Garages often meet a small turbocharger whose rotor or bearings are worn while its two gas housings are still sound. They need a replacement turbocharger cartridge: the middle section with its rotor, ready to clamp between the old housings on a 1.5 litre petrol engine.

In the car the shaft lies level and oil drains downward by gravity. The engine supplies hot oil and coolant. Neither is pumped after switch-off, and the oil left inside must not bake. No oil may reach either gas stream, and no coolant the oil. The old wastegate governs speed.

| Item | Target or limit |
|---|---|
| Yearly volume | 20,000 |
| Rotor speed | 200,000 rpm, anticlockwise seen from the compressor end |
| Exhaust gas | up to 950 °C |
| Shaft power | 16 kW |
| Gas thrust on rotor | 100 N, either way |
| Oil supply | 2 to 4.5 bar, at most 3 l/min |
| Coolant supply | 1.5 bar |
| Rotor end play | at most 0.1 mm |
| Room: width × height × length | 90 × 95 × 115 mm |
| Mass | at most 1.1 kg |
| Turbine housing | V-band flange 56.5 mm, spigot 43.8 mm |
| Compressor housing | flange 71 mm, spigot 65 mm with O-ring from the fitting kit |
| Between the two joint faces | 39.6 mm |
| Turbine wheel | 37 mm inlet, 33 mm outlet; back 13 mm outside its joint face |
| Compressor wheel | 33.5 mm inlet, 45 mm outlet; back 3.2 mm outside its joint face |
| Oil drain | push-in pipe 21 mm, M6 bolt 20 mm beside it; face 48 mm below the axis, 18 mm from the turbine joint face |
| Oil feed, from above | M10 × 1 banjo |
| Coolant, one each side | M10 × 1.25 banjos |

The designer's answer:

The old housings fix both ends of this cartridge. What is left to me is how to hold a rotor at 200,000 rpm between them, keep it oiled, and keep the oil in and the heat out.

I start with the loads. 200,000 rpm is 20,944 rad/s, so 16 kW is 0.76 N m in the shaft. The 45 mm compressor rim runs at 471 m/s. Balance matters more than torque: 0.05 g mm left in one plane pulls with 5×10⁻⁸ × 20,944² = 22 N. I set that as the limit in two planes on each wheel. If all four residues line up badly, one bearing sees about 160 N.

**Holding the rotor**

Ball bearings are the first candidate. A 6 × 17 mm bearing has a mean diameter of 11.5 mm, which gives 2.3 million mm·rpm. That calls for ceramic balls, and the bearing would still need an oil film outside it for damping. I choose two plain bushes that float between two films. The bush turns at a fraction of shaft speed, and the outer film damps the rotor.

The journals are 5.97 mm in 6 mm bushes. At the same film an 8 mm journal would drag (8/6)³ = 2.4 times as much. A 5 mm journal would leave no step to clamp against, because the chamfer of the part that sits there already opens to 5 mm. The bushes are 9.93 mm outside in a 10 mm bore, with centres 20.4 mm apart. A loose spacer between them leaves 0.3 mm of float in all, so each bush's middle stays within 0.25 mm of its oil way.

The 100 N of thrust could bear on the bush ends. The face there runs only from 6.8 to 8.8 mm, or 24 mm², which means 4.1 MPa on a plain face. I give thrust its own fixed plate instead, 4 mm thick, with a collar running under it and a flinger sleeve over it. Each 12.5 mm runner covers about 60 mm² after the oil grooves, so the pressure is 1.7 MPa, on ramps that build a film. The collar's hub is 4.06 mm long, which makes the end play 0.06 mm.

Compressor wheel, flinger and collar are clamped against the shaft's step by an M4 nut at 2.8 N m, or about 3 kN. There is no key, since a key would spoil the balance. The step's face alone holds 3,000 × 0.15 × 2.7 mm = 1.2 N m, and the nut's side about as much again. The thread is right-handed, and the wheel's drag tightens it.

**Oil in, oil out**

The feed port stands directly over the compressor-end bush, so one 3 mm drilling reaches it. A 3 mm gallery beside the bore carries oil up to the thrust plate. It also meets a 1.5 mm slanted way, drilled through the turbine-end mouth, that feeds the other bush.

Getting oil out is harder, because it leaves by gravity alone. Between the bushes the lower half of the bore opens into a cored sump. A chamber behind the turbine seal has its own chute to it. Most of the oil goes through the thrust plate, so that return is cored 17 × 11.3 mm, about 190 mm², as open as the 15.5 mm drain throat. The plate is a horseshoe, open downward, and a sheet deflector turns the thrown oil into its gap.

Rubbing lip seals would not stand 10 mm at this speed, which is 105 m/s. Each end has a split ring that stands still in a 10 mm bore while a groove in the rotor turns round it. The grooves are 0.06 mm wider than the rings, to match the end play. Both rings are M2 high-speed steel, which costs more than O1 but stays hard to about 500 °C. O1 softens above some 200 °C, so at the turbine end it would lose its spring and let oil into the exhaust. At the compressor end the ring's bore is in a removable seal plate, with an O-ring squeezed 0.3 mm on 1.5 mm, or 20%. A bevelled circlip wedges into its groove and clamps seal plate and deflector down on the thrust plate, taking up the stack's tolerance.

**Heat**

An aluminium housing would be lighter, but it would soften next to the turbine. Cast iron still fits the mass limit. Oil cooling alone fails at switch-off, when the oil stops, so a water jacket rings the turbine-end bearing and leads to a port on each side. The water standing in it can then take up heat; how far convection moves it is to be tested. A stainless heat shield, 0.6 mm thick, stands 0.9 mm from the wheel and 1.1 mm from the housing's nose. A pocket inside the shaft's end narrows the path from the turbine wheel.

**Making the pieces at 20,000 a year**

- The housing is sand cast over an oil core and a water core, parted through the axis, then turned from both ends. Bearing bore and thrust seat are bored together. Bosses have 2 to 3° of draft.
- The turbine wheel is investment cast in vacuum, in the nickel superalloy Inconel 713C. The compressor wheel is turned and five-axis milled from forged aluminium 2618A, hardened to T6. The blades of both taper outward.
- The shaft is 42CrMo4, turned, welded to the turbine wheel, hardened on its journals and ground.
- Collar and flinger are 100Cr6, hardened and ground. The bushes are phosphor bronze, turned and honed. Spacer and seal plate are turned from free-cutting steel.
- The thrust bearing is pressed and sintered bronze, which gives outline and grooves in one stroke.
- Deflector and shield are stamped, the nut is cold formed, and the seal rings are coiled from M2 flat wire, hardened and lapped.

I buy the M3 countersunk screws, the O-ring and the circlip.

**Assembly**

The shield goes on the housing, then the welded rotor with its ring slides in from the turbine end. Everything else follows from the compressor end: bush, spacer, bush, collar, thrust bearing and its two screws, flinger with its ring, deflector, seal plate, circlip, compressor wheel, nut. The screws are unevenly placed, so the thrust bearing fits only with its oil pocket over the gallery. A twelve-point nose on the turbine wheel takes an 8 mm ring spanner while the nut is tightened. The cartridge is then balanced at speed.

**Check against the brief**

- Volume: the processes suit 20,000 a year; not costed.
- Gas at 950 °C: met against yield. An untapered blade at the turbine outlet pulls at its root with ½ × 7,900 × 20,944² × (0.0165² − 0.0056²) = 420 MPa. Taper eases that, but stainless steel 316, which casts and welds more readily, bears only a fraction of it at red heat. By the outlet the gas has given up about 387² / 1,170 = 130 K, which leaves some 820 °C at the root. Inconel 713C still yields at about 490 MPa at 870 °C. Creep is not worked out; the wheel's life at full heat and speed is to be tested. The shield is 304, which scales above some 870 °C when heated in cycles; if it measures hotter than that, it must change to 310.
- 200,000 rpm: direction met, as both wheels' blades are set for anticlockwise; strength not shown yet. I estimate 260 MPa at the compressor wheel's bore, above the yield of cast A356. A stronger casting alloy would reach the speed with no margin over it. Forged 2618A yields at about 370 MPa when cold and 300 MPa at 150 °C, and the air warms the rim by about 471² / (2 × 1,005) = 110 K. The price is five-axis milling on every wheel. Fatigue and creep are not worked out. Nor are the exact bore stress, the rotor's critical speeds and the stability of its oil films.
- 16 kW: met at the clamped joint, with 1.2 N m at the step alone against 0.76 N m. Whether the wheels bear the speed at which it is given is open as above, with fatigue and creep.
- Thrust of 100 N: 1.7 MPa either way; the film is to be tested.
- Oil: estimated at 2.2 l/min at 4.5 bar; to be tested. At 2 bar the turning bushes throw oil back from their inner films, so the feed there has still to be calculated.
- Coolant at 1.5 bar, and separation from the oil: the circuits are separate as drawn, with about 3 mm of iron at the drain throat and 2.4 mm between a coolant port and a thrust screw's hole; castings are to be pressure tested.
- End play: met, 0.06 mm at drawn sizes, measured on every cartridge.
- Room: met, 80 × 83.5 × 103 mm over ports and shaft tip.
- Mass: met, 0.94 kg.
- Housing joints, wheel diameters and positions, drain, feed and coolant ports: met as given.
- Oil baking after switch-off: to be tested.
- Oil leakage into the gas: to be tested at both ends, and the turbine-end ring's temperature measured against the 500 °C that M2 stands.

Other weak spots remain. Inconel 713C cracks more readily than 316 when it is welded, so the weld to the shaft is to be proved on cut samples. The O-ring relies on the coolant. The loosest bush and journal can reach 0.037 mm of clearance. Blade tips of about 1 mm are thick for wheels this small, so I turn the compressor's inlet edges and the turbine's outlet edges sharp. Nothing in the cartridge limits speed if the wastegate fails. Both wheels must therefore be burst on test inside old housings of this type, to show that the pieces stay in.

**Open points**

- The burst test holds up release.
- So does the wheels' life in fatigue and creep, which is not worked out.
- The compressor wheel's bore stress and the rotor's critical speeds and film stability must also be settled before release.

design.py (build123d, millimetres) builds the pieces and their assembly, and ends with product, the parts list, where each made piece names the folder of its shop programs. Its other words: bodies: what moves as one, the first standing still; joins: how the copies of a body hold; joints: a tree, each at 0 in the pose drawn; flexible: thin and springy; order: each copy with the way it comes from, and how far; show: about six seconds of the product at work; stands: false if it is held, hung or bolted down; mounted: what a wall, door or bench holds; part_of: the larger machine; in_place: wound, tied or threaded where it sits; yearly: how many are made in a year; spec: the ratings, loads, sizes and flows of such a product.

FILE: design.py
"""Turbocharger cartridge: water-cooled bearing housing, floating bushes, thrust plate and rotor."""
import functools
import math

from build123d import *


# Stations along the shaft, from the turbine's nose
TURBINE_BACK_Z = 19
WELD_Z = 20.3
NOSE_Z = 21.6  # the housing's end, inside the heat shield
SPIGOT_Z = 24.9  # seat of the heat shield
V_FLANGE_Z = 32
BOSS_LOW_Z, BOSS_TOP_Z = 37.7, 64  # the bosses lie between two turned necks
BAND_Z = 65.5
FLANGE_Z = 69.6
TOP_Z = 75.6
FLOOR_Z = 61  # seat of the thrust bearing
SEAT_Z = 72.2  # seat of the compressor wheel
WHEEL_Z = 74.2  # floor of its pocket
NUT_Z = 95.2
LENGTH = 103

# Faces that mate with the volutes: a V-band flange for the turbine's, a spigot with an empty O-ring groove for the compressor's
SPIGOT_D, V_FLANGE_D, V_RIM, V_ROOT_Z, NECK_D = 43.8, 56.5, 2, 35, 49
FLANGE_D, FLANGE_T, LIP_D, LIP_T, SPIGOT_GROOVE_D, BAND_D = 71, 2, 65, 1, 62, 52.5
EDGE, SPIGOT_LEAD = 0.3, 0.7

# Casting: parted through the axis, at y = 0
BARREL_D, STOCK, DRAFT, BLEND_R = 52, 1.5, 2, 2
DRAIN_Y, DRAIN_Z = -48, 50
DRAIN_BOSS = [  # corners (x, height above the drain, radius) at the pad and at the parting
    ((-14.5, 12.7, 12.5), (-16.8, 15.4, 1.5)), ((6.5, 12.7, 14), (7, 15.4, 14)),
    ((24, 7.5, 4), (25, 9.2, 4)), ((26.4, 5.1, 2), (27.4, 6.8, 2)), ((29.3, 5, 1.5), (31, 6.7, 2)),
    ((29.3, -5, 1.5), (31, -6.7, 2)), ((26.4, -5.1, 2), (27.4, -6.8, 2)), ((24, -7.5, 4), (25, -9.2, 4)),
    ((4, -13.4, 14), (4.5, -15.1, 14)), ((-14.5, -13.4, 13), (-16.8, -15.1, 13))]
SOCKET_D, SOCKET_DEPTH, SOCKET_LEAD, THROAT_D, THROAT_DEPTH = 21, 18, 0.9, 15.5, 29  # for a push-in drain pipe with an O-ring
BOLT_X, BOLT_D, BOLT_THREAD, BOLT_DEPTH, BOLT_SINK = 20, 6, 12, 15, 8.2  # M6, for the pipe's ear
WATER_Z, WATER_BOSS_D, WATER_RIGHT_X, RIB_D, RIB_Z = 49.2, 25.5, 44.5, 5, 60.7
SIDE_PAD_X, SIDE_PAD_W, LUG_X, LUG_W, LUG_GAP, LUG_LOW_Z, LUG_TOP_Z = -27, 16, -29.2, 10, 13.4, 36, 63.6
WATER_D, WATER_PITCH, WATER_LEFT_X, WATER_SEAT_D = 10, 1.25, -25.5, 18.5  # M10 x 1.25, for DIN 7642 banjo eyes of 17 on DIN 7603 rings 10 x 14
WATER_THREADS, WATER_END_X, PORT_SINK = (15, 10), 14, 0.6
FEED_Y, FEED_BOSS_D, FEED_D, FEED_PITCH, FEED_THREAD, FEED_DEPTH = 31, 16, 10, 1, 10, 13  # M10 x 1 banjo port

# Inside the housing
BORE_D, RECESS_D, WHEEL_POCKET_D, COLLAR_POCKET_D, COLLAR_POCKET_Z = 10, 30, 46, 13.5, 58.5
CHAMBER_Z, CHAMBER_D, BLOCK_Z, WINDOW_Z, SUMP_TOP_Z = 26.2, 18, 31.2, (42.5, 50), 57.5
SUMP_R, SUMP_W, BLOCK_R, WINDOW_W = 21.5, 19, 8.7, 12.4
RETURN_W, RETURN_Y = 17, -20  # undercuts the recess, so that the thrust bearing's oil falls straight to the drain
CHUTE_R, CHUTE_ARC = (8.2, 12.2), 90  # drains the chamber, between bearing and jacket
JACKET = [(90, 210, 16, 5, (31, 40.5)), (-90, 170, 18, 4.6, (34, 39.3))]  # heading, arc, radius, width and heights, on the feed side and the drain side
RISER_X, RISER_T, RISER_W, RISER_Z = 13.4, 5, 9.5, (35, 51.5)
GALLERY_Y, GALLERY_D, GALLERY_END_Z, SLANT_D, SLANT_ANGLE = 10.5, 3, 43.5, 1.5, 30
SLOT_W, SLOT_Y = 6, -9  # drains the collar's pocket
SCREW_D, SCREW_PITCH, SCREW_L, SCREW_HEAD_D, SCREW_KEY = 3, 0.5, 8, 6.72, 2  # ISO 10642 M3 x 8
SCREW_AT = [(-10.5, 0), (10, 3.5)]  # uneven, so that the thrust bearing fits only with its pocket over the gallery
SCREW_THREAD, SCREW_DEPTH, SCREW_HOLE, SCREW_SINK = 5, 6.5, 3.4, 7

# Bearings
BUSH_BORE, BUSH_L, BUSH_Z, BUSH_HOLE, BUSH_HOLES = 6, 6, (31.8, 52.2), 1.5, 4
INNER_FILM, OUTER_FILM, END_PLAY = 0.03, 0.07, 0.06  # the bushes float between two oil films; play on the diameter
BUSH_D, JOURNAL_D = BORE_D - OUTER_FILM, BUSH_BORE - INNER_FILM
FEED_Z = BUSH_Z[1] + BUSH_L / 2
BUSH_GAP = 0.1  # to the shaft's shoulder, to the collar, and at the spacer
SHOULDER_Z, STEP_Z = BUSH_Z[0] - BUSH_GAP, BUSH_Z[1] + BUSH_L + BUSH_GAP
SPACER_D, SPACER_BORE, SPACER_HOLE, SPACER_HOLES = 9.8, 7.6, 3, 4
SPACER_Z, SPACER_L = BUSH_Z[0] + BUSH_L + BUSH_GAP / 2, BUSH_Z[1] - BUSH_Z[0] - BUSH_L - BUSH_GAP
THRUST_D, THRUST_T, THRUST_BORE = 29.8, 4, 8.2
THRUST_GAP_W, THRUST_GAP_Y, OIL_POCKET_D, OIL_POCKET_DEPTH = 12, -6.6, 5, 2.2  # the gap reaches in under the deflector's dome, and drains it
THRUST_FEED_D, THRUST_FEED_Z, THRUST_FEED_ANGLE, THRUST_FEED_L = 1.5, 2.5, 20, 5.5
PADS, PAD_START, RAMP_DEPTH = 3, 30, 0.03  # each pad rises over a quarter turn to a flat land, the way the rotor turns
OIL_GROOVE_W, OIL_GROOVE_DEPTH, OIL_GROOVE_R, BLEED_R = 1.6, 0.6, 5.8, 7.6  # the grooves end inside the runners' rims, but for one bleed
RUNNER_D, COLLAR_HUB_D, COLLAR_BOSS = 12.5, 7, 0.7
COLLAR_T = FLOOR_Z - STEP_Z - END_PLAY / 2
COLLAR_L = COLLAR_T + THRUST_T + END_PLAY
FLINGER_Z = STEP_Z + COLLAR_L
FLINGER_L, FLINGER_T = SEAT_Z - FLINGER_Z, 1.2

# Seals
LAND_D, RING_WALL, RING_T, RING_GROOVE_D = 9.5, 0.7, 1, 8.3
RING_GROOVE_W = RING_T + END_PLAY
RING_GAP, RING_SPRING = 1.2, 9  # degrees: the gap in the bore (0.1 mm), and how much further it opens when free
RING_Z, RING_LEAD = (24.2, 70.6), 0.8  # the lead-ins catch a free ring that hangs to one side of its groove
RING_LEAD_L = RING_LEAD / math.tan(math.radians(30))
THROWER_D, THROWER_W, THROWER_Z = 7.4, 1.8, (27.2, 67.3)  # oil-throwing grooves
DEFLECTOR_T, DEFLECTOR_RISE, DEFLECTOR_TOP_D, DEFLECTOR_HOLE = 0.6, 1.8, 14.4, 11
TONGUE_W, TONGUE_Y, TONGUE_L, TONGUE_R, NOTCH_W, NOTCH_Y = 6, -10.9, 3.2, 0.6, 14, -10.2
DEFLECTOR_Z = FLOOR_Z + THRUST_T
PLATE_Z = DEFLECTOR_Z + DEFLECTOR_T
PLATE_D, PLATE_RIM, PLATE_L, PLATE_HUB_D, PLATE_ROOM_D, PLATE_ROOM = 29.9, 4.2, 6.1, 19, 25.5, 2.7
PRY_D, PRY_W = 16.6, 1  # groove to lever the seal plate out by
O_RING_CORD, O_GROOVE_D, O_GROOVE_W, O_GROOVE_Z = 1.5, 27.6, 2, 1.1
# A bevelled circlip wedges half way into its groove, and so clamps seal plate and deflector on the thrust bearing
CIRCLIP_T, CIRCLIP_D, CIRCLIP_GROOVE_D, CIRCLIP_BEVEL, CIRCLIP_BEVEL_D, CIRCLIP_RELIEF = 1.2, 31.6, 33, 15, 29.2, 0.2
CIRCLIP_Z = PLATE_Z + PLATE_RIM
CIRCLIP_FLOOR_Z = CIRCLIP_Z - CIRCLIP_RELIEF
CIRCLIP_FLANK = [(d / 2, CIRCLIP_Z + CIRCLIP_T - (d - CIRCLIP_BEVEL_D) / 2 * math.tan(math.radians(CIRCLIP_BEVEL))) for d in (CIRCLIP_BEVEL_D, CIRCLIP_GROOVE_D)]
O_LEAD, O_LEAD_L = 0.5, 1  # leads the O-ring into the recess, and again behind the circlip's groove
CIRCLIP_B, CIRCLIP_LUG, CIRCLIP_HOLE, CIRCLIP_GAP = 3, 4.8, 2, 5.5
SHIELD_D, SHIELD_T, SHIELD_DEPTH, SHIELD_MOUTH_D, SHIELD_FLOOR_D, SHIELD_HOLE, SHIELD_R = 42, 0.6, 4.4, 31.6, 25, 11.6, 1.5
SHIELD_PLAY, SHIELD_PILOT = 0.15, 2.2  # the housing's cone centres it

# Shaft and nut
STEM_BORE, STEM_PLAY = 4.2, 0.015  # collar, flinger and compressor wheel slide on the stem
STEM_D = STEM_BORE - STEM_PLAY
SEAT_R, SEAT_CHAMFER = 0.3, 0.4  # in the corners of shoulder and step, and in the bores that meet them
THREAD_D, THREAD_PITCH, THREAD_Z, TIP_D = 4, 0.7, (93, 100.4), 3.1  # M4, right hand: running tightens the nut
SHOULDER_D, WAIST_D, WAIST_Z = 8.8, 5.5, (39, 51)
CENTRE_D, NOSE_CENTRE_D = 1.2, 2.5  # centre holes in the tip and in the turbine's nose
PILOT_D, PILOT_PLAY, PILOT_L, AIR_POCKET_DEPTH = 5, 0.01, 1.2, 2.8  # the wheel's pilot centres it in the mouth of the shaft's air pocket
NUT_AF, NUT_H, NUT_COLLAR_D, NUT_COLLAR_H = 7, 4.8, 9.2, 1.9

# A blade's rows are height, heading, the offset of its straight section from the axis, and its thickness at the inner and the outer end.

# Turbine wheel
TURBINE_D, EXDUCER_D, TURBINE_BLADES, TURBINE_START, TURBINE_INLET_Z, TURBINE_RIM, ROOT_R = 37, 33, 11, 4, 11.4, 0.7, 0.5
TURBINE_NOSE_D, TURBINE_NOSE_AF, TURBINE_NOSE_H = 8.8, 8, 3.8
TURBINE_ROWS = [(5.5, -31.5, 0, 1.6, 0.95), (7.2, -21.5, 0, 1.7, 0.95), (9.3, -13.5, 0, 1.9, 0.95), (12, -9.3, 0, 2.2, 1),
                (15, -8.2, 0, 2.3, 1), (18.8, -9.5, 0, 2.3, 1)]
TRAILING_EDGE = [(5.2, 4.2), (5.6, 5.2), (6.5, 5.8)]  # turned across the leaning blades, which leaves them sharp
TURBINE_HUB = [(4.8, TURBINE_NOSE_H), (5.6, 8.5), (7.5, 13), (11, 16.3), (15, 17.9), (TURBINE_D / 2, TURBINE_BACK_Z - TURBINE_RIM), (TURBINE_D / 2 + 3.5, 18.4)]

# Compressor wheel, from the floor of its pocket upward
COMPRESSOR_D, INDUCER_D, COMPRESSOR_BLADES, COMPRESSOR_START, HUB_NOSE_D = 45, 33.5, 6, 12, 10.6
COMPRESSOR_BACK, COMPRESSOR_SEAT, BACK_HUB_D = 0.6, SEAT_Z - WHEEL_Z, 36  # the back swells into a hub that relieves the bore
COMPRESSOR_L, EXIT_TOP, SPLITTER_NOSE = NUT_Z - WHEEL_Z, 4.2, 0.9
COMPRESSOR_ROWS = [(0.8, -78, 8, 1.5, 0.85), (4.2, -65, 5.2, 1.5, 0.85), (6.3, -53.5, 3.4, 1.5, 0.75), (8.3, -41.5, 2.2, 1.5, 0.65),
                   (10.1, -31, 1.4, 1.5, 0.6), (12.9, -16, 1, 1.5, 0.6), (15.2, -2, 0.8, 1.5, 0.6), (17.1, 10.5, 0.7, 1.5, 0.6)]
SPLITTER_ROWS = [*COMPRESSOR_ROWS[:4], (*COMPRESSOR_ROWS[4][:3], SPLITTER_NOSE, SPLITTER_NOSE)]
LEADING_EDGE = [(5.5, 18.5), (5.7, 17.4), (6.5, 16.9)]  # turned across the leaning blades, which leaves them sharp
COMPRESSOR_HUB = [(27, 1.3), (COMPRESSOR_D / 2, TOP_Z - WHEEL_Z), (17, 2.2), (12, 4.2), (8, 8), (6, 13), (HUB_NOSE_D / 2, 19)]

# A balancing shop trues each wheel in two planes, by grinding its nose and its back, and then the cartridge at speed.
# These cuts differ from rotor to rotor and aren't drawn
UNBALANCE, BALANCE_DEPTH = 0.05, 0.4  # g mm left in a plane, for 200,000 rpm; the deepest cut
TURBINE_PLANES = [(TURBINE_NOSE_AF / 2 - 1, 0), (12, TURBINE_BACK_Z)]
COMPRESSOR_PLANES = [(HUB_NOSE_D / 2, COMPRESSOR_L - 1.5), (BACK_HUB_D / 2, COMPRESSOR_BACK)]

# Turned outlines, as (radius, height)
NOSE_R, SHIELD_SLOPE = SHIELD_MOUTH_D / 2 - SHIELD_PLAY, (SHIELD_MOUTH_D - SHIELD_FLOOR_D) / 2 / SHIELD_DEPTH
TURBINE_END = [(11, NOSE_Z), (NOSE_R - SHIELD_PILOT * SHIELD_SLOPE, SPIGOT_Z - SHIELD_PILOT), (NOSE_R, SPIGOT_Z), (SPIGOT_D / 2 - SPIGOT_LEAD, SPIGOT_Z),
               (SPIGOT_D / 2, SPIGOT_Z + SPIGOT_LEAD), (SPIGOT_D / 2, V_FLANGE_Z), (V_FLANGE_D / 2 - EDGE, V_FLANGE_Z),
               (V_FLANGE_D / 2, V_FLANGE_Z + EDGE), (V_FLANGE_D / 2, V_FLANGE_Z + V_RIM)]
COMPRESSOR_END = [(LIP_D / 2 - EDGE, TOP_Z), (LIP_D / 2, TOP_Z - EDGE), (LIP_D / 2, FLANGE_Z + FLANGE_T),
                  (FLANGE_D / 2 - EDGE, FLANGE_Z + FLANGE_T), (FLANGE_D / 2, FLANGE_Z + FLANGE_T - EDGE), (FLANGE_D / 2, FLANGE_Z)]
BAND_START = (BAND_D / 2 - 0.75, BAND_Z - 0.5)
RECESS = [(WHEEL_POCKET_D / 2, TOP_Z), (WHEEL_POCKET_D / 2, WHEEL_Z), (RECESS_D / 2 + O_LEAD, WHEEL_Z), (RECESS_D / 2, WHEEL_Z - O_LEAD_L),
          (RECESS_D / 2, FLOOR_Z), (COLLAR_POCKET_D / 2, FLOOR_Z), (COLLAR_POCKET_D / 2, COLLAR_POCKET_Z)]
SHAFT = [(TIP_D / 2 - EDGE, LENGTH), (TIP_D / 2, LENGTH - EDGE), (TIP_D / 2, THREAD_Z[1] + 0.45), (THREAD_D / 2, THREAD_Z[1]),
         (THREAD_D / 2, THREAD_Z[0] - 1), (STEM_D / 2, THREAD_Z[0] - 1.4), (STEM_D / 2, STEP_Z), (JOURNAL_D / 2, STEP_Z),
         (JOURNAL_D / 2, WAIST_Z[1]), (WAIST_D / 2, WAIST_Z[1] - 1), (WAIST_D / 2, WAIST_Z[0] + 1), (JOURNAL_D / 2, WAIST_Z[0]),
         (JOURNAL_D / 2, SHOULDER_Z), (SHOULDER_D / 2, SHOULDER_Z), (SHOULDER_D / 2, THROWER_Z[0] - 0.5),
         (LAND_D / 2, THROWER_Z[0] - 1.3), (LAND_D / 2, WELD_Z)]
FLINGER = [(LAND_D / 2 - 0.4, FLINGER_L), (LAND_D / 2, FLINGER_L - 0.5), (LAND_D / 2, FLINGER_T), (RUNNER_D / 2, FLINGER_T), (RUNNER_D / 2, 0)]
COLLAR = [(COLLAR_HUB_D / 2, COLLAR_L), (COLLAR_HUB_D / 2, COLLAR_T), (RUNNER_D / 2, COLLAR_T),
          (RUNNER_D / 2, COLLAR_BOSS), (SHOULDER_D / 2, COLLAR_BOSS), (SHOULDER_D / 2, 0)]
PLATE_OUTSIDE = [(PLATE_HUB_D / 2 - EDGE, PLATE_L), (PLATE_HUB_D / 2, PLATE_L - EDGE), (PLATE_HUB_D / 2, PLATE_RIM),
                 (PLATE_D / 2, PLATE_RIM), (PLATE_D / 2, 0)]
PLATE_INSIDE = [(PLATE_ROOM_D / 2, 0), (PLATE_ROOM_D / 2, PLATE_ROOM - 1.5), (PLATE_ROOM_D / 2 - 1.5, PLATE_ROOM),
                (BORE_D / 2 + RING_LEAD, PLATE_ROOM), (BORE_D / 2, PLATE_ROOM + RING_LEAD_L), (BORE_D / 2, PLATE_L)]
PILOT_R = (PILOT_D - PILOT_PLAY) / 2
TURBINE_BOSS = [(PILOT_R - 0.2, WELD_Z + PILOT_L), (PILOT_R, WELD_Z + PILOT_L - 0.2), (PILOT_R, WELD_Z), (LAND_D / 2, WELD_Z),
                (LAND_D / 2, TURBINE_BACK_Z + 0.5), (LAND_D / 2 + 0.5, TURBINE_BACK_Z)]
NUT_COLLAR = [(NUT_COLLAR_D / 2, 0), (NUT_COLLAR_D / 2, NUT_COLLAR_H - 0.4), (NUT_COLLAR_D / 2 - 0.4, NUT_COLLAR_H)]
NUT_CROWN = [(NUT_AF / math.sqrt(3), NUT_H - 0.45), (NUT_AF / 2 - 0.2, NUT_H)]
BUSH = [(BUSH_D / 2 - EDGE, BUSH_L), (BUSH_D / 2, BUSH_L - EDGE), (BUSH_D / 2, EDGE), (BUSH_D / 2 - EDGE, 0)]

# Slanted oil ways, to the lower bush and through the thrust bearing
SLANT_START = Vector(0, BORE_D / 2, BUSH_Z[0] + BUSH_L / 2)
SLANT_WAY = Vector(0, math.sin(math.radians(SLANT_ANGLE)), math.cos(math.radians(SLANT_ANGLE)))
SLANT_L = (GALLERY_Y - BORE_D / 2) / SLANT_WAY.Y
THRUST_FEED_START = Vector(0, THRUST_BORE / 2, THRUST_FEED_Z)
THRUST_FEED_WAY = Vector(0, math.cos(math.radians(THRUST_FEED_ANGLE)), -math.sin(math.radians(THRUST_FEED_ANGLE)))

UP = (Align.CENTER, Align.CENTER, Align.MIN)

# Port faces, each looking out of its port
DRAIN_FACE = Plane((0, DRAIN_Y, DRAIN_Z), x_dir=(1, 0, 0), z_dir=(0, -1, 0))
FEED_FACE = Plane((0, FEED_Y, FEED_Z), x_dir=(1, 0, 0), z_dir=(0, 1, 0))
WATER_FACES = [Plane((x, 0, WATER_Z), x_dir=(0, 1, 0), z_dir=(x, 0, 0)) for x in (WATER_RIGHT_X, WATER_LEFT_X)]


def turned(outline, inner=0):
    """The solid of revolution between an outline and the radius inner."""
    with BuildPart() as part:
        with BuildSketch(Plane.XZ):
            Polygon(*dict.fromkeys([*outline, (inner, outline[-1][1]), (inner, outline[0][1])]), align=None)
        revolve(axis=Axis.Z)
    return part.part


def groove(d0, d1, z, width):
    """A ring between two diameters, from z upward."""
    return turned([(d1 / 2, z), (d1 / 2, z + width)], d0 / 2)


def ring_groove(z):
    """The outline of a seal ring's groove."""
    low, high = z - RING_GROOVE_W / 2, z + RING_GROOVE_W / 2
    return [(BORE_D / 2, low), (RING_GROOVE_D / 2, low), (RING_GROOVE_D / 2, high), (BORE_D / 2, high)]


def drilled(d, depth, angle=140):
    """A hole down from z = 0, with the drill's point beyond its depth."""
    point = d / 2 / math.tan(math.radians(angle / 2))
    with BuildPart() as hole:
        with BuildSketch(Plane.XZ):
            Polygon((0, 0), (d / 2, 0), (d / 2, -depth), (0, -depth - point), align=None)
        revolve(axis=Axis.Z)
    return hole.part


def tapped(d, depth):
    """A thread down from z = 0, plain at its major diameter."""
    return Solid.make_cylinder(d / 2, depth, Plane.XY.offset(-depth))


def sunk(d):
    """A 90 degree countersink down from z = 0."""
    return Solid.make_cone(0, d / 2, d / 2, Plane.XY.offset(-d / 2))


def rounded(corners):
    """A face through corners (x, y, radius)."""
    with BuildSketch() as sketch:
        Polygon(*[c[:2] for c in corners], align=None)
        for x, y, radius in corners:
            if radius:
                fillet(sketch.vertices().sort_by_distance((x, y, 0))[0], radius)
    return sketch.sketch

@functools.cache
def housing_body():
    """Barrel and bosses as cast, with stock on the port faces."""
    slope = math.tan(math.radians(DRAFT))
    with BuildPart() as body:
        with Locations((0, 0, V_FLANGE_Z - STOCK)):
            Cylinder(BARREL_D / 2, FLANGE_Z - V_FLANGE_Z + STOCK, align=UP, rotation=(0, 0, 135))
        for end, y in enumerate((DRAIN_Y - STOCK, 0)):
            with BuildSketch(Plane.XZ.offset(-y)):
                with Locations((0, DRAIN_Z)):
                    add(rounded([corner[end] for corner in DRAIN_BOSS]))
        loft()
        reach = WATER_RIGHT_X + STOCK
        with Locations(Plane((0, 0, WATER_Z), x_dir=(0, 1, 0), z_dir=(1, 0, 0))):
            Cone(WATER_BOSS_D / 2 + reach * slope, WATER_BOSS_D / 2, reach, align=UP)
            with Locations((0, RIB_Z - WATER_Z)):
                Cone(RIB_D / 2 + reach * slope, RIB_D / 2, reach, align=UP)
        with Locations(FEED_FACE.offset(-FEED_Y)):
            Cone(FEED_BOSS_D / 2 + FEED_Y * slope, FEED_BOSS_D / 2, FEED_Y + STOCK, align=UP)
        roots = body.edges().filter_by(lambda e: e.geom_type not in (GeomType.LINE, GeomType.CIRCLE) and e.bounding_box().min.Y > -BARREL_D / 2 - 1)
        fillet(roots, BLEND_R)
        inside = -BARREL_D / 2 + 5
        with BuildSketch(Plane.XZ):
            Polygon((inside, LUG_LOW_Z), (inside, LUG_TOP_Z), (SIDE_PAD_X, LUG_TOP_Z), (SIDE_PAD_X, LUG_LOW_Z), align=None)
        extrude(amount=SIDE_PAD_W / 2, both=True, taper=DRAFT)
        fillet(body.edges(Select.NEW).filter_by(Axis.Z), BLEND_R)
        for side, end in ((-1, LUG_LOW_Z), (1, LUG_TOP_Z)):
            root = WATER_Z + side * LUG_GAP / 2
            with BuildSketch(Plane.XZ):
                Polygon(*[(inside, root), (inside, end), (LUG_X, end), (LUG_X, root + side * 1.8), (SIDE_PAD_X + 0.2, root)][::side], align=None)
            extrude(amount=LUG_W / 2, both=True, taper=DRAFT)
    return body.part


@functools.cache
def oil_room():
    """Cored sump, with the chamber behind the turbine seal. The window between the bushes stays on the drain side, away from the oil ways."""
    with BuildPart() as room:
        add(turned([(CHUTE_R[1], WINDOW_Z[0]), (SUMP_R, WINDOW_Z[0] + 1), (SUMP_R, SUMP_TOP_Z - 1.5), (SUMP_R - 1.5, SUMP_TOP_Z)]))
        with BuildSketch(Plane.YZ):
            add(rounded([(-30, 0, 0), (0, 0, 0), (0, WINDOW_Z[1], 0), (-BLOCK_R, WINDOW_Z[1], 1.5), (-BLOCK_R, FLOOR_Z, 0), (-30, FLOOR_Z, 0)]))
        extrude(amount=SUMP_W / 2, both=True, mode=Mode.INTERSECT)
        with Locations(*[(side * (WINDOW_W + SUMP_W) / 2, 0, sum(WINDOW_Z) / 2) for side in (-1, 1)]):  # walls toward the coolant
            Box(SUMP_W, 2 * BLOCK_R, WINDOW_Z[1] - WINDOW_Z[0] + 4, mode=Mode.SUBTRACT)
        add(groove(0, CHAMBER_D, CHAMBER_Z, BLOCK_Z - CHAMBER_Z))
        with BuildSketch(Plane.XZ.rotated((0, 0, -90 - CHUTE_ARC / 2))):
            inner, outer = CHUTE_R
            add(rounded([(BORE_D / 2 - 1, CHAMBER_Z, 0), (outer, CHAMBER_Z, 3), (outer, WINDOW_Z[0] + 2, 0), (inner, WINDOW_Z[0] + 2, 0),
                         (inner, BLOCK_Z, 1), (BORE_D / 2 - 1, BLOCK_Z, 0)]))
        revolve(axis=Axis.Z, revolution_arc=CHUTE_ARC)
        with BuildSketch(Plane.XY.offset(SUMP_TOP_Z - 2)):
            with Locations((0, (RETURN_Y - BLOCK_R) / 2)):
                RectangleRounded(RETURN_W, -RETURN_Y - BLOCK_R, 2)
        extrude(amount=FLOOR_Z - SUMP_TOP_Z + 6)
    return room.part


@functools.cache
def water_jacket():
    """Cored ring round the turbine-end bearing, which rises to a port on each side."""
    with BuildPart() as jacket:
        for heading, arc, radius, width, (low, high) in JACKET:
            with BuildSketch(Plane.XZ.rotated((0, 0, heading - arc / 2))):
                with Locations((radius, (low + high) / 2)):
                    RectangleRounded(width, high - low, 2)
            revolve(axis=Axis.Z, revolution_arc=arc)
        with BuildPart(mode=Mode.PRIVATE) as riser:
            Box(RISER_T, RISER_W, RISER_Z[1] - RISER_Z[0], align=UP)
            fillet(riser.edges(), 2)
        with Locations(*[(side * RISER_X, 0, RISER_Z[0]) for side in (-1, 1)]):
            add(riser.part)
    return jacket.part


def make_bearing_housing():
    with BuildPart() as housing:
        add(housing_body())
        # Turned necks and flanges
        add(turned([(70, BOSS_LOW_Z), (70, BOSS_TOP_Z), (BAND_D / 2, BOSS_TOP_Z), (BAND_D / 2, FLANGE_Z)]), mode=Mode.INTERSECT)
        add(turned([*TURBINE_END, (NECK_D / 2, V_ROOT_Z), (NECK_D / 2, BOSS_LOW_Z)]))
        add(turned([*COMPRESSOR_END, (BAND_D / 2, FLANGE_Z), (BAND_D / 2, BAND_Z), BAND_START]))
        add(groove(SPIGOT_GROOVE_D, FLANGE_D, FLANGE_Z + FLANGE_T, TOP_Z - LIP_T - FLANGE_Z - FLANGE_T), mode=Mode.SUBTRACT)
        # Cores, recess and bearing bore
        add([oil_room(), water_jacket()], mode=Mode.SUBTRACT)
        add(turned([*RECESS, (BORE_D / 2 + EDGE, COLLAR_POCKET_Z), (BORE_D / 2, COLLAR_POCKET_Z - EDGE),
                    (BORE_D / 2, NOSE_Z + RING_LEAD_L), (BORE_D / 2 + RING_LEAD, NOSE_Z)]), mode=Mode.SUBTRACT)
        add([turned([*CIRCLIP_FLANK, (CIRCLIP_GROOVE_D / 2, CIRCLIP_FLOOR_Z)]),
             turned([(RECESS_D / 2 + O_LEAD, CIRCLIP_FLOOR_Z), (RECESS_D / 2, CIRCLIP_FLOOR_Z - O_LEAD_L)])], mode=Mode.SUBTRACT)
        # Port faces
        with Locations(DRAIN_FACE):
            Box(70, 36, 2 * STOCK, align=UP, mode=Mode.SUBTRACT)
            add([drilled(SOCKET_D, SOCKET_DEPTH), drilled(THROAT_D, THROAT_DEPTH), sunk(SOCKET_D + 2 * SOCKET_LEAD)], mode=Mode.SUBTRACT)
        with Locations(DRAIN_FACE * Pos(BOLT_X, 0)):
            add([drilled(BOLT_D - 1, BOLT_DEPTH), tapped(BOLT_D, BOLT_THREAD), sunk(BOLT_SINK)], mode=Mode.SUBTRACT)
        with Locations(FEED_FACE):
            Cylinder(FEED_BOSS_D / 2 + 2, 2 * STOCK, align=UP, mode=Mode.SUBTRACT)
            add([drilled(FEED_D - FEED_PITCH, FEED_DEPTH), tapped(FEED_D, FEED_THREAD), sunk(FEED_D + PORT_SINK),
                 drilled(GALLERY_D, FEED_Y - BORE_D / 2 + 1)], mode=Mode.SUBTRACT)
        for face, seat, thread in zip(WATER_FACES, (WATER_BOSS_D + 8, WATER_SEAT_D), WATER_THREADS):
            with Locations(face):
                Cylinder(seat / 2, 5, align=UP, mode=Mode.SUBTRACT)
                add([drilled(WATER_D - WATER_PITCH, abs(face.origin.X) - WATER_END_X), tapped(WATER_D, thread), sunk(WATER_D + PORT_SINK)], mode=Mode.SUBTRACT)
        # Oil ways and screw holes
        with Locations((0, GALLERY_Y, FLOOR_Z)):
            add(drilled(GALLERY_D, FLOOR_Z - GALLERY_END_Z), mode=Mode.SUBTRACT)
        with Locations(Plane(SLANT_START - SLANT_WAY * 4, z_dir=-SLANT_WAY)):
            add(drilled(SLANT_D, SLANT_L + 4, 118), mode=Mode.SUBTRACT)
        with Locations(*[(*at, FLOOR_Z) for at in SCREW_AT]):
            add([drilled(SCREW_D - SCREW_PITCH, SCREW_DEPTH), tapped(SCREW_D, SCREW_THREAD), sunk(SCREW_HOLE)], mode=Mode.SUBTRACT)
        with BuildSketch(Plane.XY.offset(COLLAR_POCKET_Z)):
            SlotCenterPoint((0, SLOT_Y / 2), (0, SLOT_Y), SLOT_W)
        extrude(amount=FLOOR_Z - COLLAR_POCKET_Z, mode=Mode.SUBTRACT)
    return housing.part


def blade(rows, reach):
    """A twisted, tapering blade, lofted through straight sections that stand square to it."""
    with BuildPart() as part:
        for k, (z, heading, offset, inner, outer) in enumerate(rows):
            below, above = rows[max(k - 1, 0)], rows[min(k + 1, len(rows) - 1)]
            twist, drift = math.radians(above[1] - below[1]) / (above[0] - below[0]), (above[2] - below[2]) / (above[0] - below[0])
            root_lean, lean = (math.atan(s * twist + drift) for s in (5, 0.7 * reach))
            root, tip = inner / 2 / math.cos(lean - root_lean), outer / 2
            with BuildSketch(Plane(Rot(0, 0, heading) * Pos(0, offset, z) * Rot(-math.degrees(lean), 0, 0))):
                Polygon((3, -root), (reach, -tip), (reach, tip), (3, root), align=None)
        loft()
    return part.part


@functools.cache
def turbine_casting():
    """Hub and blades, before the tips and the back are cut."""
    with BuildPart() as wheel:
        with BuildSketch(Plane.XZ):
            with BuildLine():
                hub = Spline(*TURBINE_HUB)
                Polyline(hub @ 1, (TURBINE_HUB[-1][0], WELD_Z + 3), (0, WELD_Z + 3), (0, 0), (TURBINE_NOSE_D / 2, 0), (TURBINE_NOSE_D / 2, TURBINE_NOSE_H - 0.3), hub @ 0)
            make_face()
        revolve(axis=Axis.Z)
        with PolarLocations(0, TURBINE_BLADES, TURBINE_START):
            add(blade(TURBINE_ROWS, TURBINE_D / 2 + 1))
        fillet(wheel.edges(Select.NEW).filter_by(GeomType.BSPLINE), ROOT_R)
        with BuildSketch():
            Circle(TURBINE_NOSE_D)
            for turn in (0, 30):  # twelve points, for an 8 mm ring spanner
                RegularPolygon(TURBINE_NOSE_AF / 2, 6, major_radius=False, rotation=turn, mode=Mode.SUBTRACT)
        extrude(amount=TURBINE_NOSE_H - 0.5, mode=Mode.SUBTRACT)
    return wheel.part


def turbine_tips(stock=0):
    """The line of the blade tips, from outlet to inlet."""
    r0, r1 = EXDUCER_D / 2 + stock, TURBINE_D / 2 + stock
    with BuildLine() as line:
        straight = Line((r0, 0), (r0, TURBINE_INLET_Z - 3.6))
        arc = TangentArc(straight @ 1, (r1, TURBINE_INLET_Z - stock / 2), tangent=(0, 1))
        Line(arc @ 1, (r1, TURBINE_BACK_Z + stock))
    return line.line


def make_turbine_wheel():
    with BuildPart() as wheel:
        add(turbine_casting())
        with BuildSketch(Plane.XZ):
            with BuildLine():
                add(turbine_tips())
                Polyline((TURBINE_D / 2, TURBINE_BACK_Z), *TURBINE_BOSS[::-1], (0, WELD_Z + PILOT_L), (0, 0), (EXDUCER_D / 2, 0))
            make_face()
        revolve(axis=Axis.Z, mode=Mode.INTERSECT)
        add(turned([(TURBINE_D, 0), (TURBINE_D, TRAILING_EDGE[-1][1]), *TRAILING_EDGE[::-1]], TRAILING_EDGE[0][0]), mode=Mode.SUBTRACT)
        Cone(NOSE_CENTRE_D / 2, 0, NOSE_CENTRE_D / 2 * math.sqrt(3), align=UP, mode=Mode.SUBTRACT)
    return wheel.part


@functools.cache
def compressor_blading():
    """Hub, full blades and splitters, not yet trimmed to the turned outline."""
    with BuildPart() as wheel:
        with BuildSketch(Plane.XZ):
            with BuildLine():
                hub = Spline(*COMPRESSOR_HUB, tangents=((-1, 0), (0, 1)))
                Polyline(hub @ 1, (HUB_NOSE_D / 2, COMPRESSOR_L + 1), (0, COMPRESSOR_L + 1), (0, COMPRESSOR_SEAT - 1),
                         (COMPRESSOR_HUB[0][0], COMPRESSOR_SEAT - 1), hub @ 0)
            make_face()
        revolve(axis=Axis.Z)
        with PolarLocations(0, COMPRESSOR_BLADES, COMPRESSOR_START):
            add(blade(COMPRESSOR_ROWS, COMPRESSOR_D / 2 + 1))
        fillet(wheel.edges(Select.NEW).filter_by(GeomType.BSPLINE).filter_by(lambda e: e.length > 2), ROOT_R)
        with PolarLocations(0, COMPRESSOR_BLADES, COMPRESSOR_START + 180 / COMPRESSOR_BLADES):
            add(blade(SPLITTER_ROWS, COMPRESSOR_D / 2 + 1))
        fillet(wheel.edges(Select.NEW).filter_by(GeomType.BSPLINE), ROOT_R)
    return wheel.part


def compressor_tips(stock=0):
    """The line of the blade tips, from inlet to outlet."""
    r0, r1 = INDUCER_D / 2 + stock, COMPRESSOR_D / 2 + stock
    with BuildLine() as line:
        straight = Line((r0, COMPRESSOR_L + stock), (r0, EXIT_TOP + 6.8 + stock))
        arc = TangentArc(straight @ 1, (r1, EXIT_TOP + stock), tangent=(0, -1))
        Line(arc @ 1, (r1, COMPRESSOR_BACK - stock))
    return line.line


def compressor_back():
    """The curve of the back, from its flat to the seat."""
    return Edge.make_tangent_arc((BACK_HUB_D / 2, COMPRESSOR_BACK), (-1, 0), (LAND_D / 2, COMPRESSOR_SEAT))


def make_compressor_wheel():
    with BuildPart() as wheel:
        add(compressor_blading())
        with BuildSketch(Plane.XZ):
            with BuildLine():
                add([compressor_tips(), compressor_back()])
                Line((COMPRESSOR_D / 2, COMPRESSOR_BACK), (BACK_HUB_D / 2, COMPRESSOR_BACK))
                Polyline((LAND_D / 2, COMPRESSOR_SEAT), (STEM_BORE / 2, COMPRESSOR_SEAT), (STEM_BORE / 2, COMPRESSOR_L), (INDUCER_D / 2, COMPRESSOR_L))
            make_face()
        revolve(axis=Axis.Z, mode=Mode.INTERSECT)
        add(turned([(COMPRESSOR_D, COMPRESSOR_L), (COMPRESSOR_D, LEADING_EDGE[-1][1]), *LEADING_EDGE[::-1]], LEADING_EDGE[0][0]), mode=Mode.SUBTRACT)
        chamfer(wheel.edges().group_by(Axis.Z)[-1].sort_by(SortBy.LENGTH)[-1], 0.5)
    return wheel.part


def make_shaft():
    with BuildPart() as shaft:
        add(turned([(0, LENGTH - CENTRE_D / 2 * math.sqrt(3)), (CENTRE_D / 2, LENGTH), *SHAFT]))
        for z in (SHOULDER_Z, STEP_Z):
            fillet(shaft.edges().filter_by_position(Axis.Z, z, z).sort_by(SortBy.LENGTH)[0], SEAT_R)
        add(turned(ring_groove(RING_Z[0]), BORE_D / 2), mode=Mode.SUBTRACT)
        add(groove(THROWER_D, BORE_D, THROWER_Z[0], THROWER_W), mode=Mode.SUBTRACT)
        with Locations(Plane((0, 0, WELD_Z), z_dir=(0, 0, -1))):
            add([drilled(PILOT_D, AIR_POCKET_DEPTH), sunk(PILOT_D + 2 * EDGE)], mode=Mode.SUBTRACT)
    return shaft.part


def make_shaft_nut():
    with BuildPart() as nut:
        with BuildSketch():
            RegularPolygon(NUT_AF / 2, 6, major_radius=False)
        extrude(amount=NUT_H)
        add(turned([(NUT_COLLAR_D / 2, 0), *NUT_CROWN]), mode=Mode.INTERSECT)
        add(turned(NUT_COLLAR))
        Cylinder(THREAD_D / 2, NUT_H, align=UP, mode=Mode.SUBTRACT)
    return nut.part

def make_journal_bush():
    with BuildPart() as bush:
        add(turned(BUSH, BUSH_BORE / 2))
        chamfer(bush.edges().filter_by(GeomType.CIRCLE).group_by(SortBy.RADIUS)[0], SEAT_CHAMFER)
        with Locations((0, 0, BUSH_L / 2)):
            with PolarLocations(BUSH_BORE / 2, BUSH_HOLES):
                Cylinder(BUSH_HOLE / 2, BUSH_BORE, rotation=(0, 90, 0), mode=Mode.SUBTRACT)
    return bush.part


def make_bush_spacer():
    with BuildPart() as spacer:
        add(groove(SPACER_BORE, SPACER_D, 0, SPACER_L))
        with Locations((0, 0, SPACER_L / 2)):  # lets out the oil from the bushes' inner ends
            with PolarLocations(SPACER_BORE / 2, SPACER_HOLES):
                Cylinder(SPACER_HOLE / 2, SPACER_BORE / 2, rotation=(0, 90, 0), mode=Mode.SUBTRACT)
    return spacer.part


def make_thrust_collar():
    with BuildPart() as collar:
        add(turned(COLLAR, STEM_BORE / 2))
        chamfer(collar.edges().group_by(Axis.Z)[0].sort_by(SortBy.LENGTH)[0], SEAT_CHAMFER)
    return collar.part


def make_flinger_sleeve():
    with BuildPart() as flinger:
        add(turned(FLINGER, STEM_BORE / 2))
        add(turned(ring_groove(RING_Z[1] - FLINGER_Z), BORE_D / 2), mode=Mode.SUBTRACT)
        add(groove(THROWER_D, BORE_D, THROWER_Z[1] - FLINGER_Z, THROWER_W), mode=Mode.SUBTRACT)
    return flinger.part


def thrust_outline():
    """A horseshoe, open toward the drain."""
    with BuildSketch() as outline:
        Circle(THRUST_D / 2)
        with Locations((0, THRUST_GAP_Y)):
            Rectangle(THRUST_GAP_W, THRUST_D, align=(Align.CENTER, Align.MAX), mode=Mode.SUBTRACT)
        fillet(outline.vertices().filter_by(lambda v: v.Y < -1), 1)
    return outline.sketch


def thrust_compact(stock=0):
    """The thrust bearing as pressed, with stock on both faces."""
    with BuildPart() as plate:
        with BuildSketch(Plane.XY.offset(-stock)):
            add(thrust_outline())
            Circle(THRUST_BORE / 2, mode=Mode.SUBTRACT)
            with Locations(*SCREW_AT):
                Circle(SCREW_HOLE / 2, mode=Mode.SUBTRACT)
        extrude(amount=THRUST_T + 2 * stock)
        with Locations((0, GALLERY_Y)):
            Cylinder(OIL_POCKET_D / 2, 2 * OIL_POCKET_DEPTH, mode=Mode.SUBTRACT)
        for floor in (Plane.XY.offset(THRUST_T - OIL_GROOVE_DEPTH), Plane(origin=(0, 0, OIL_GROOVE_DEPTH), x_dir=(-1, 0, 0), z_dir=(0, 0, -1))):
            with BuildSketch(floor):
                with PolarLocations(OIL_GROOVE_R - 2, PADS, PAD_START):
                    SlotOverall(4, OIL_GROOVE_W)
                if floor.z_dir.Z < 0:  # the bleed points at the drain
                    with Locations((0, 2 - BLEED_R)):
                        SlotOverall(4, OIL_GROOVE_W, rotation=90)
            extrude(amount=1, taper=-12, mode=Mode.SUBTRACT)
    return plate.part


def make_thrust_bearing():
    with BuildPart() as plate:
        add(thrust_compact())
        with Locations(Plane(THRUST_FEED_START - THRUST_FEED_WAY, z_dir=-THRUST_FEED_WAY)):
            add(drilled(THRUST_FEED_D, THRUST_FEED_L + 1, 118), mode=Mode.SUBTRACT)
        with Locations(*[(*at, THRUST_T) for at in SCREW_AT]):
            add(sunk(SCREW_SINK), mode=Mode.SUBTRACT)
        slope = math.degrees(RAMP_DEPTH / OIL_GROOVE_R)
        for z, tilt, side in ((THRUST_T, slope, Align.MIN), (0, -slope, Align.MAX)):
            with Locations((0, 0, z)), PolarLocations(0, PADS, PAD_START):
                Cylinder(OIL_GROOVE_R, 1, 90, rotation=(0, tilt, 0), align=(Align.MIN, Align.MIN, side), mode=Mode.SUBTRACT)
    return plate.part


def make_oil_deflector():
    with BuildPart() as deflector:
        top, foot = DEFLECTOR_TOP_D / 2, DEFLECTOR_TOP_D / 2 + DEFLECTOR_RISE
        upper = [(DEFLECTOR_HOLE / 2, DEFLECTOR_RISE), (top, DEFLECTOR_RISE), (foot, 0), (THRUST_D / 2, 0)]
        with BuildSketch(Plane.XZ):
            Polygon(*upper, *[(r, z + DEFLECTOR_T) for r, z in upper[::-1]], align=None)
        revolve(axis=Axis.Z)
        with Locations((0, NOTCH_Y)):
            Box(NOTCH_W, THRUST_D, THRUST_D, align=(Align.CENTER, Align.MAX, Align.CENTER), mode=Mode.SUBTRACT)
        with BuildSketch(Plane.YZ):  # the tongue leads oil down through the thrust bearing's gap
            outer = TONGUE_R + DEFLECTOR_T
            add(rounded([(NOTCH_Y, 0, 0), (NOTCH_Y, DEFLECTOR_T, 0), (TONGUE_Y - outer, DEFLECTOR_T, outer), (TONGUE_Y - outer, -TONGUE_L, 0),
                         (TONGUE_Y - TONGUE_R, -TONGUE_L, 0), (TONGUE_Y - TONGUE_R, 0, TONGUE_R)]))
        extrude(amount=TONGUE_W / 2, both=True)
    return deflector.part


def make_seal_plate():
    with BuildPart() as plate:
        add(turned(PLATE_OUTSIDE))
        add(turned(PLATE_INSIDE), mode=Mode.SUBTRACT)
        add(groove(O_GROOVE_D, RECESS_D, O_GROOVE_Z, O_GROOVE_W), mode=Mode.SUBTRACT)
        add(groove(PRY_D, RECESS_D, PLATE_RIM, PRY_W), mode=Mode.SUBTRACT)
    return plate.part


def shield_face(rim, hole):
    """The line of the shield's inside, from rim to hole."""
    with BuildLine() as line:
        FilletPolyline((rim, 0), (SHIELD_MOUTH_D / 2, 0), (SHIELD_FLOOR_D / 2, -SHIELD_DEPTH), (hole, -SHIELD_DEPTH), radius=SHIELD_R + SHIELD_T)
    return line.wire()


def make_heat_shield(rim=SHIELD_D / 2, hole=SHIELD_HOLE / 2):
    with BuildPart() as shield:
        with BuildSketch(Plane.XZ):
            with BuildLine():
                add(shield_face(rim, hole))
                offset(amount=SHIELD_T, side=Side.LEFT)
            make_face()
        revolve(axis=Axis.Z)
    return shield.part


def make_seal_ring():
    with BuildPart() as ring:
        with BuildSketch(Plane.XZ):
            with Locations(((BORE_D - RING_WALL) / 2, 0)):
                Rectangle(RING_WALL, RING_T)
        revolve(axis=Axis.Z, revolution_arc=360 - RING_GAP)
    return ring.part


def make_retaining_ring():
    outer = CIRCLIP_D / 2
    reach, across = outer - CIRCLIP_LUG + CIRCLIP_HOLE, CIRCLIP_GAP / 2 + CIRCLIP_HOLE
    turn = math.asin(across / reach)
    with BuildPart() as ring:
        with BuildSketch() as flat:
            Circle(outer + CIRCLIP_B)
            with Locations((0, -0.2 * CIRCLIP_B)):
                Circle(outer - 0.8 * CIRCLIP_B, mode=Mode.SUBTRACT)
            with Locations(Rot(0, 0, math.degrees(turn)) * Pos(-CIRCLIP_GAP / 4, -outer)):
                Rectangle(2 * CIRCLIP_HOLE + CIRCLIP_GAP / 2, 2 * CIRCLIP_LUG)
            mirror(about=Plane.YZ)
            Circle(outer, mode=Mode.INTERSECT)
            Rectangle(CIRCLIP_GAP, 2 * outer, align=(Align.CENTER, Align.MAX), mode=Mode.SUBTRACT)
            fillet(flat.vertices(), 0.2 * CIRCLIP_B)
            with Locations(*[(side * across, -reach * math.cos(turn)) for side in (-1, 1)]):
                Circle(CIRCLIP_HOLE / 2, mode=Mode.SUBTRACT)
        extrude(amount=CIRCLIP_T)
        add(turned([*[(r, z - CIRCLIP_Z) for r, z in CIRCLIP_FLANK], (CIRCLIP_GROOVE_D / 2, 0)]), mode=Mode.INTERSECT)
    return ring.part


def make_o_ring():
    with BuildPart() as ring:
        Torus((RECESS_D + O_GROOVE_D) / 4, O_RING_CORD / 2)
    return ring.part


def make_thrust_screw():
    with BuildPart() as screw:
        add([sunk(SCREW_HEAD_D), tapped(SCREW_D, SCREW_L)])
        with BuildSketch():
            RegularPolygon(SCREW_KEY / 2, 6, major_radius=False)
        extrude(amount=-0.55 * SCREW_KEY, mode=Mode.SUBTRACT)
    return screw.part


if __name__ == "__main__":
    bush, seal_ring, screw = make_journal_bush(), make_seal_ring(), make_thrust_screw()
    assembly = Compound(children=[
        Location() * make_bearing_housing(),  # Bearing housing-1
        Location((0, 0, 0), (0, 0, -94)) * make_turbine_wheel(),  # Turbine wheel-1
        Location() * make_shaft(),  # Shaft-1
        Location((0, 0, WHEEL_Z), (0, 0, -102)) * make_compressor_wheel(),  # Compressor wheel-1
        Location((0, 0, NUT_Z), (0, 0, 33)) * make_shaft_nut(),  # Shaft nut-1
        *[Location((0, 0, z)) * bush for z in BUSH_Z],  # Journal bush
        Location((0, 0, SPACER_Z), (0, 0, 45)) * make_bush_spacer(),  # Bush spacer-1
        Location((0, 0, STEP_Z)) * make_thrust_collar(),  # Thrust collar-1
        Location((0, 0, FLOOR_Z)) * make_thrust_bearing(),  # Thrust bearing-1
        *[Location((*at, DEFLECTOR_Z - (SCREW_SINK - SCREW_HEAD_D) / 2)) * screw for at in SCREW_AT],  # Thrust screw
        Location((0, 0, FLINGER_Z)) * make_flinger_sleeve(),  # Flinger sleeve-1
        Location((0, 0, DEFLECTOR_Z)) * make_oil_deflector(),  # Oil deflector-1
        Location((0, 0, PLATE_Z)) * make_seal_plate(),  # Seal plate-1
        Location((0, 0, PLATE_Z + O_GROOVE_Z + O_GROOVE_W / 2)) * make_o_ring(),  # O-ring-1
        Location((0, 0, CIRCLIP_Z)) * make_retaining_ring(),  # Retaining ring-1
        *[Location((0, 0, z), (0, 0, 90)) * seal_ring for z in RING_Z],  # Seal ring
        Location((0, 0, SPIGOT_Z)) * make_heat_shield(),  # Heat shield-1
    ])

product = {
    "name": "Turbocharger cartridge",
    "yearly": 20000,
    "part_of": "turbocharger",
    "stands": False,
    "mounted": ["Bearing housing-1"],  # clamped between the two volutes
    "pieces": {
        "Bearing housing": {"folder": "bearing_housing", "material": "cast iron", "finish": "cast iron"},
        "Turbine wheel": {"folder": "turbine_wheel", "material": "nickel superalloy Inconel 713C", "finish": "blackened steel"},
        "Shaft": {"folder": "shaft", "material": "alloy steel 42CrMo4", "finish": "steel",  # from bar that is quenched and tempered to 30 HRC
                  "threads": [{"male": True, "d": THREAD_D, "pitch": THREAD_PITCH, "from": [0, 0, THREAD_Z[0]], "to": [0, 0, THREAD_Z[1]]}]},
        "Compressor wheel": {"folder": "compressor_wheel", "material": "aluminium 2618A", "finish": "aluminium"},
        "Shaft nut": {"folder": "shaft_nut", "material": "cold-heading steel C10C", "finish": "zinc steel",
                      "threads": [{"male": False, "d": THREAD_D, "pitch": THREAD_PITCH, "from": [0, 0, 0], "to": [0, 0, NUT_H]}]},
        "Journal bush": {"folder": "journal_bush", "material": "phosphor bronze", "finish": "bronze"},
        "Bush spacer": {"folder": "bush_spacer", "material": "free-cutting steel 11SMnPb30", "finish": "steel"},
        "Thrust collar": {"folder": "thrust_collar", "material": "bearing steel 100Cr6", "finish": "steel"},
        "Thrust bearing": {"folder": "thrust_bearing", "material": "sintered bronze", "finish": "bronze"},
        "Flinger sleeve": {"folder": "flinger_sleeve", "material": "bearing steel 100Cr6", "finish": "steel"},
        "Oil deflector": {"folder": "oil_deflector", "material": "steel DC01", "finish": "steel"},
        "Seal plate": {"folder": "seal_plate", "material": "free-cutting steel 11SMnPb30", "finish": "steel"},
        "Seal ring": {"folder": "seal_ring", "material": "high-speed steel M2", "finish": "steel", "flexible": True},
        "Heat shield": {"folder": "heat_shield", "material": "stainless steel 304", "finish": "stainless steel"},  # captive; the turbine's volute pinches its rim
        "Retaining ring": {"bought": "bevelled bore circlip 30 x 1.2, bevel 15 degrees, groove 33", "material": "spring steel",
                           "finish": "blackened spring steel", "grams": 2, "flexible": True},
        "O-ring": {"bought": "O-ring 27 x 1.5 FKM", "material": "rubber FKM", "finish": "black rubber"},
        "Thrust screw": {"bought": "ISO10642 M3x8"},  # the deflector covers the heads; set with thread locker too
    },
    "bodies": {"housing": ["Bearing housing-1"],
               "rotor": ["Shaft-1", "Turbine wheel-1", "Thrust collar-1", "Flinger sleeve-1", "Compressor wheel-1", "Shaft nut-1"],
               "turbine bush": ["Journal bush-1"], "compressor bush": ["Journal bush-2"]},
    # The nut, at 2.8 N m, clamps wheel, flinger and collar on the step with 3 kN.
    # Friction then holds 2.4 N m, three times the drive; a key would spoil the balance.
    "joins": [["Turbine wheel-1", "Shaft-1", "weld"],  # beam welded all round down to the pilot, stress relieved, the bead ground flush
              ["Retaining ring-1", "Bearing housing-1", "snap"]],  # it springs into its groove, and wedges under the flank
    "joints": [{"name": name, "type": "hinge", "on": "housing", "moves": body, "at": [0, 0, z], "axis": [0, 0, 1]}
               for name, body, z in (("spin", "rotor", DRAIN_Z),  # it also has its end play, and floats on the oil films
                                     ("turbine float", "turbine bush", BUSH_Z[0] + BUSH_L / 2),
                                     ("compressor float", "compressor bush", FEED_Z))],
    "order": [
        {"put": ["Bearing housing-1"]},
        {"put": ["Heat shield-1"], "from": [0, 0, -1], "travel": 10},
        {"group": "turbine rotor", "steps": [
            {"put": ["Turbine wheel-1"]},
            {"put": ["Shaft-1"], "from": [0, 0, 1], "travel": 10},
            {"put": ["Seal ring-1"], "in_place": "opened"}]},  # the split ring is spread over the land
        {"put": ["@turbine rotor"], "from": [0, 0, -1], "travel": 90},
        {"put": ["Journal bush-1"], "from": [0, 0, 1], "travel": 75},
        {"put": ["Bush spacer-1"], "from": [0, 0, 1], "travel": 70},
        {"put": ["Journal bush-2"], "from": [0, 0, 1], "travel": 55},
        {"put": ["Thrust collar-1"], "from": [0, 0, 1], "travel": 50},
        {"put": ["Thrust bearing-1"], "from": [0, 0, 1], "travel": 45},
        {"put": ["Thrust screw-1", "Thrust screw-2"], "from": [0, 0, 1], "travel": 25},
        {"group": "flinger", "steps": [
            {"put": ["Flinger sleeve-1"]},
            {"put": ["Seal ring-2"], "in_place": "opened"}]},
        {"put": ["@flinger"], "from": [0, 0, 1], "travel": 45},
        {"put": ["Oil deflector-1"], "from": [0, 0, 1], "travel": 45},  # its tongue goes into the thrust bearing's gap, in plain sight
        {"group": "seal", "steps": [
            {"put": ["Seal plate-1"]},
            {"put": ["O-ring-1"], "from": [0, 0, 1], "travel": 10}]},
        {"put": ["@seal"], "from": [0, 0, 1], "travel": 45},
        {"put": ["Retaining ring-1"], "from": [0, 0, 1], "travel": 35},
        {"put": ["Compressor wheel-1"], "from": [0, 0, 1], "travel": 35},
        {"put": ["Shaft nut-1"], "from": [0, 0, 1], "travel": 10}],  # set with thread locker, then ground to trim the cartridge's balance at speed
    "show": [{"move": {"spin": 90, "turbine float": 30, "compressor float": 30}, "seconds": 1.5},
             {"move": {"spin": 1080, "turbine float": 360, "compressor float": 360}, "seconds": 4.5, "steady": True}],
    "spec": {"size": [FLANGE_D / 2 + WATER_RIGHT_X, FLANGE_D / 2 - DRAIN_Y, LENGTH], "grams": 940,
             "mates": [["Bearing housing-1", "M10x1"], ["Bearing housing-1", "M10x1.25"], ["Bearing housing-1", "M6"]],
             "hot": {"Turbine wheel-1": 950},
             "loads": [{"joint": "spin", "newton_metres": 0.75},  # 16 kW at 200,000 rpm
                       *[{"on": "Compressor wheel-1", "newtons": 100, "way": [0, 0, way]} for way in (1, -1)],
                       {"in": "Bearing housing-1", "bar": 4.5}],
             "flows": [{"of": "oil", "bar": 4.5, "in": [0, FEED_Y - 3, FEED_Z], "out": [0, DRAIN_Y + 3, DRAIN_Z]},
                       {"of": "coolant", "bar": 1.5, "in": [WATER_RIGHT_X - 3, 0, WATER_Z], "out": [WATER_LEFT_X + 3, 0, WATER_Z], "bore": 4.5}]},
}
